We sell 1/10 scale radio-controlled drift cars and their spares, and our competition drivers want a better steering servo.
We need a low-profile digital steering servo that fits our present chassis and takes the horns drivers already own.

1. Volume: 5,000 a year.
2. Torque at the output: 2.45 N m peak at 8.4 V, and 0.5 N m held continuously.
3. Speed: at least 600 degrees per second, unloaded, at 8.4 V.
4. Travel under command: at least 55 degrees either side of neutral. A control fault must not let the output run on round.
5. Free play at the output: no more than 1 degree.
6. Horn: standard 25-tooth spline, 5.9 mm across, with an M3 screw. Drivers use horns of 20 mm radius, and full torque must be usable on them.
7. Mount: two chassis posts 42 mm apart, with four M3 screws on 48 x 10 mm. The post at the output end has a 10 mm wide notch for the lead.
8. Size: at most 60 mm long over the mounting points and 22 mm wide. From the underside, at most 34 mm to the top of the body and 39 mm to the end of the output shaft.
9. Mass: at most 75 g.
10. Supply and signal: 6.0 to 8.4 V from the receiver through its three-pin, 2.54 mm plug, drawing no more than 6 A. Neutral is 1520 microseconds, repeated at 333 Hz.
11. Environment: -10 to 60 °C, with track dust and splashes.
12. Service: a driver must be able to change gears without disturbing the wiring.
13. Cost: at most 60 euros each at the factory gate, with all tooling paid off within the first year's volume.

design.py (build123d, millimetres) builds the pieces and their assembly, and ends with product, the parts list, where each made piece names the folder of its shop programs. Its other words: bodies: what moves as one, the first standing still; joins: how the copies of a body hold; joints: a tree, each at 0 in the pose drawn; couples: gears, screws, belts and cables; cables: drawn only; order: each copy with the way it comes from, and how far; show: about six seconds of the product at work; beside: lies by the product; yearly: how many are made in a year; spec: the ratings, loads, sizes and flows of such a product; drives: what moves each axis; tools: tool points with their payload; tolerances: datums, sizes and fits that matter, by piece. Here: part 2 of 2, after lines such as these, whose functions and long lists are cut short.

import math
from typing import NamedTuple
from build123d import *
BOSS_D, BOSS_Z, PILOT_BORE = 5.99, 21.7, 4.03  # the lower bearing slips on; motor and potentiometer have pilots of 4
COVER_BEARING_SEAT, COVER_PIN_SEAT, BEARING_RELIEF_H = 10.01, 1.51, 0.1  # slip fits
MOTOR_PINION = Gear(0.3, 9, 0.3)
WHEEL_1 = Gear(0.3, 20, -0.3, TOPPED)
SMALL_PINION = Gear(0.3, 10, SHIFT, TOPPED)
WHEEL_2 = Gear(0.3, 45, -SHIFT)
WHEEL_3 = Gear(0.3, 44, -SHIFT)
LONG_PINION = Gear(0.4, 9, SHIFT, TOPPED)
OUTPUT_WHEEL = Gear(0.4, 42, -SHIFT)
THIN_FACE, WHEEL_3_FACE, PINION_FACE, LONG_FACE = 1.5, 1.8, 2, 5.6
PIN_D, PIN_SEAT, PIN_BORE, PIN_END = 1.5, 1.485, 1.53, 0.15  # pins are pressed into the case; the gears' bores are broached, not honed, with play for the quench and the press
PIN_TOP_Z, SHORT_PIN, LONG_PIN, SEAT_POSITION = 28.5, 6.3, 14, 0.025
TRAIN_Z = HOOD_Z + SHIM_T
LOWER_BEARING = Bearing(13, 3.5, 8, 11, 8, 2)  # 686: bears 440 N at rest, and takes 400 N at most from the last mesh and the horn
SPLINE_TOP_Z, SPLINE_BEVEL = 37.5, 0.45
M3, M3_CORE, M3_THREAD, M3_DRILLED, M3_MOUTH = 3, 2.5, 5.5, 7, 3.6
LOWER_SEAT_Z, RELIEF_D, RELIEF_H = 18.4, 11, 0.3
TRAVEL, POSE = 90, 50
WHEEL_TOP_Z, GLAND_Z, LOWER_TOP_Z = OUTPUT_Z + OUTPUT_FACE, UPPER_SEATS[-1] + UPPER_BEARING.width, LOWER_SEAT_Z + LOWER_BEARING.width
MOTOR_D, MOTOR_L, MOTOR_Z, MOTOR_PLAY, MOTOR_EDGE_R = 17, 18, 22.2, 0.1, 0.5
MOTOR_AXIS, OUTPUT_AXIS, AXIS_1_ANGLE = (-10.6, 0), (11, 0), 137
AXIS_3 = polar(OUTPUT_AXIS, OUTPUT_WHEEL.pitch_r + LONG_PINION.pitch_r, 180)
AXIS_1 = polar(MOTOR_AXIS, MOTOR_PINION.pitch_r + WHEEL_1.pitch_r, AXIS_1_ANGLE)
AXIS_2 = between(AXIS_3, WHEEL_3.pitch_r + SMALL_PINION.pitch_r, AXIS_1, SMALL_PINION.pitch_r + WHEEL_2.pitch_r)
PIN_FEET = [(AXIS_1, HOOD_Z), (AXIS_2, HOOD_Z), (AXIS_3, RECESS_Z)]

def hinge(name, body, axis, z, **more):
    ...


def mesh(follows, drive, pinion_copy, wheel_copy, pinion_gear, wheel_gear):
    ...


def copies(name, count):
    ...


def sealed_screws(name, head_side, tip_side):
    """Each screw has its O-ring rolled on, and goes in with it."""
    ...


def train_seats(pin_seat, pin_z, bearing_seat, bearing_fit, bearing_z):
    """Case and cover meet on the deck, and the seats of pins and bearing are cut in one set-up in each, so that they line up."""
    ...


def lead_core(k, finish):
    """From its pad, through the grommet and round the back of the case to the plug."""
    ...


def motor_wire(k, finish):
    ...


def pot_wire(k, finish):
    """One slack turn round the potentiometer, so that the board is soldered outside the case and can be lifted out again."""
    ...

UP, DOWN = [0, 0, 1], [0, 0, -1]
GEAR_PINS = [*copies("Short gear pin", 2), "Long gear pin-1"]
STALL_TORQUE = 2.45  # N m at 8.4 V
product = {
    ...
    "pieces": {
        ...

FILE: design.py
        "Grommet": {"bought": "servo lead grommet for three cores", "material": "rubber NBR", "finish": "black rubber"},
        "Plug": {"bought": "JR servo power and signal plug, 8.4 V DC, 3 sockets at 2.54, keyed", "material": "PA6", "finish": "black plastic", "grams": 0.5},
    },
    "bodies": {
        "case": ["Middle case-1"],
        "output": ["Output gear-1", "Lower bearing outer ring-1", *copies("Bearing inner ring", 2), "O-ring-1", "Potentiometer shaft-1"],
        "gear 3": ["Third wheel-1", "Long pinion-1"],
        "gear 2": ["Second wheel-1", "Small pinion-2"],
        "gear 1": ["First wheel-1", "Small pinion-1"],
        "rotor": ["Motor rotor-1", "Motor pinion-1"],
    },
    "joins": [
        ["Motor pinion-1", "Motor rotor-1", "rests"],  # the flat drives it, and the second wheel over it keeps it on
        # stub teeth carry the torque; they are pressed in but not staked
        ["Small pinion-1", "First wheel-1", "press"],
        ["Small pinion-2", "Second wheel-1", "press"],
        ["Long pinion-1", "Third wheel-1", "press"],
        ["Lower bearing outer ring-1", "Output gear-1", "press"],
        ["Potentiometer shaft-1", "Output gear-1", "press"],
        ["Lower bearing inner ring-1", "Middle case-1", "rests"],
        ["Bearing inner ring-1", "Output gear-1", "rests"],
        ["Bearing inner ring-2", "Bearing inner ring-1", "rests"],
        # the long pin is pressed to its seat's floor, the short ones flush with the hood's underside; the top cover steadies their ends
        *[[pin, "Middle case-1", "press"] for pin in GEAR_PINS],
        # the small O-rings are only stretched over their screws
        *[[f"{end} screw seal-{k}", f"{end} screw-{k}", "press"] for end in ("Bottom", "Top") for k in (1, 2, 3, 4)],
        ["Board-1", "Middle case-1", "glue"],  # two beads of silicone, which are cut to change it
        ["Insulating sheet-1", "Bottom cover-1", "glue"],  # self-adhesive
    ],
    "joints": [
        # the output gear's lug ends this range in the top cover; the controller keeps to 62 degrees either side of neutral
        hinge("output", "output", OUTPUT_AXIS, LOWER_SEAT_Z + LOWER_BEARING.width / 2, range=[-TRAVEL - POSE, TRAVEL - POSE]),
        hinge("gear 3", "gear 3", AXIS_3, TRAIN_Z - LONG_FACE / 2),
        hinge("gear 2", "gear 2", AXIS_2, TRAIN_Z + PINION_FACE, lifts_off=True),  # with the cover off the other gears follow it
        hinge("gear 1", "gear 1", AXIS_1, TRAIN_Z + THIN_FACE),
        hinge("rotor", "rotor", MOTOR_AXIS, MOTOR_Z),
    ],
    "couples": [
        mesh("gear 3", "output", "Long pinion-1", "Output gear-1", LONG_PINION, OUTPUT_WHEEL),
        mesh("gear 2", "gear 3", "Small pinion-2", "Third wheel-1", SMALL_PINION, WHEEL_3),
        mesh("gear 1", "gear 2", "Small pinion-1", "Second wheel-1", SMALL_PINION, WHEEL_2),
        mesh("rotor", "gear 1", "Motor pinion-1", "First wheel-1", MOTOR_PINION, WHEEL_1),
    ],
    # Four meshes pass on 95% each, so the output gets 167 times the motor's torque. Rated: 3.6 mN m at 1.2 A, the motor's 7 W, at 540 degrees/s.
    "drives": [{"joint": "output", "by": ["Motor-1", "Motor rotor-1"], "rated": 0.6, "peak": STALL_TORQUE, "speed": 667, "brake": False}],
    "tools": [{"on": "Output gear-1", "at": [*OUTPUT_AXIS, SPLINE_TOP_Z], "payload_kg": 0.01}],  # the car's horn and link; its real load is the torque in "spec"
    # Supply: 6.0 to 8.4 V from the receiver, in pulses of 5 A at most, by the lead's red and black 22 AWG cores; it feeds the bridge.
    # 3.3 V rail: regulator U2 on the board, 10 mA, for the controller U1 and the potentiometer.
    # Motor: bridge Q1 to Q4, by two 24 AWG wires. Potentiometer: U1's converter input, by three wires.
    # Reversing: U1 lets a high side go, and waits 0.4 ms before it chops the low side of that leg.
    # Overload: U1 reads the shunt R11 and holds the motor to 5 A. After 1 s of stall it folds back to 1.2 A (2 W in the winding,
    # well within the plug's lasting 3 A), and it lets go when its own temperature sensor reads 85 C.
    # Command: 333 Hz pulses of 3 to 5 V on the lead's white core, to U1's timer input. No brake; cutting the supply stops the drive.
    "cables": [
        *[lead_core(k, f"{colour} plastic") for k, colour in enumerate(("black", "red", "white"))],
        *[motor_wire(k, f"{colour} plastic") for k, colour in enumerate(("black", "red"))],
        *[pot_wire(k, f"{colour} plastic") for k, colour in enumerate(("black", "yellow", "red"))],
    ],
    # Lead and sensor wires are soldered before the board goes in, the motor's tabs after; gears and bearings are greased, and every screw has thread lock
    "order": [
        {"put": ["Middle case-1"]},
        {"put": GEAR_PINS, "from": UP, "travel": 14},
        {"put": ["Motor-1", "Motor rotor-1"], "from": DOWN, "travel": 26},
        {"put": copies("Motor screw", 2), "from": UP, "travel": 8},
        {"put": ["Potentiometer-1", "Potentiometer shaft-1"], "from": DOWN, "travel": 24},
        {"put": copies("Sensor screw", 2), "from": DOWN, "travel": 18},
        {"put": ["Board-1"], "from": DOWN, "travel": 10},
        {"put": ["Grommet-1"], "from": DOWN, "travel": 8},
        {"put": ["Plug-1"], "from": UP, "travel": 10},
        {"put": ["Rim seal-1"], "from": DOWN, "travel": 6},
        {"group": "bottom", "steps": [{"put": ["Bottom cover-1"]}, {"put": ["Insulating sheet-1"], "from": UP, "travel": 6}]},
        {"put": ["@bottom"], "from": DOWN, "travel": 8},
        *sealed_screws("Bottom screw", DOWN, UP),
        {"put": ["Rim seal-2"], "from": UP, "travel": 12},
        {"put": copies("Thrust shim", 3), "from": UP, "travel": 14},
        {"put": ["Motor pinion-1"], "from": UP, "travel": 12},
        {"group": "output", "steps": [
            {"put": ["Output gear-1"]},
            {"put": ["Lower bearing outer ring-1", "Lower bearing inner ring-1"], "from": DOWN, "travel": 6}]},
        {"put": ["@output"], "from": UP, "travel": 14},
        {"group": "gear 3", "steps": [{"put": ["Long pinion-1"]}, {"put": ["Third wheel-1"], "from": UP, "travel": 5}]},
        {"put": ["@gear 3"], "from": UP, "travel": 20},
        {"group": "gear 1", "steps": [{"put": ["First wheel-1"]}, {"put": ["Small pinion-1"], "from": UP, "travel": 5}]},
        {"put": ["@gear 1"], "from": UP, "travel": 12},
        {"group": "gear 2", "steps": [{"put": ["Small pinion-2"]}, {"put": ["Second wheel-1"], "from": UP, "travel": 5}]},
        {"put": ["@gear 2"], "from": UP, "travel": 12},
        *[{"put": [f"Bearing inner ring-{k}", f"Bearing outer ring-{k}"], "from": UP, "travel": 12} for k in (1, 2)],
        {"put": ["O-ring-1"], "from": UP, "travel": 8},
        {"put": ["Top cover-1"], "from": UP, "travel": 15},
        *sealed_screws("Top screw", UP, DOWN),
    ],
    "beside": ["Top cover-1", *copies("Top screw", 4), *copies("Top screw seal", 4)],
    "show": [
        {"move": {"output": -POSE}, "seconds": 1},
        {"move": {"output": -POSE - 62}, "seconds": 1.2},
        {"move": {"output": -POSE + 62}, "seconds": 1.8},
        {"move": {"output": -POSE - 25}, "seconds": 1.2},
        {"move": {"output": 0}, "seconds": 1},
    ],
    "tolerances": {
        "Middle case": train_seats(PIN_SEAT, [z - 1 for _, z in PIN_FEET], BOSS_D, "h7", BOSS_Z - 1),
        "Top cover": train_seats(COVER_PIN_SEAT, [PIN_TOP_Z - PIN_END] * 3, COVER_BEARING_SEAT, "H7", GLAND_Z - 1),
    },
    "spec": {"grams": 67, "volts": 8.4, "celsius": [-10, 60], "mates": [["Output gear-1", f"M{M3}"]], "loads": [{"joint": "output", "newton_metres": STALL_TORQUE}]},
}
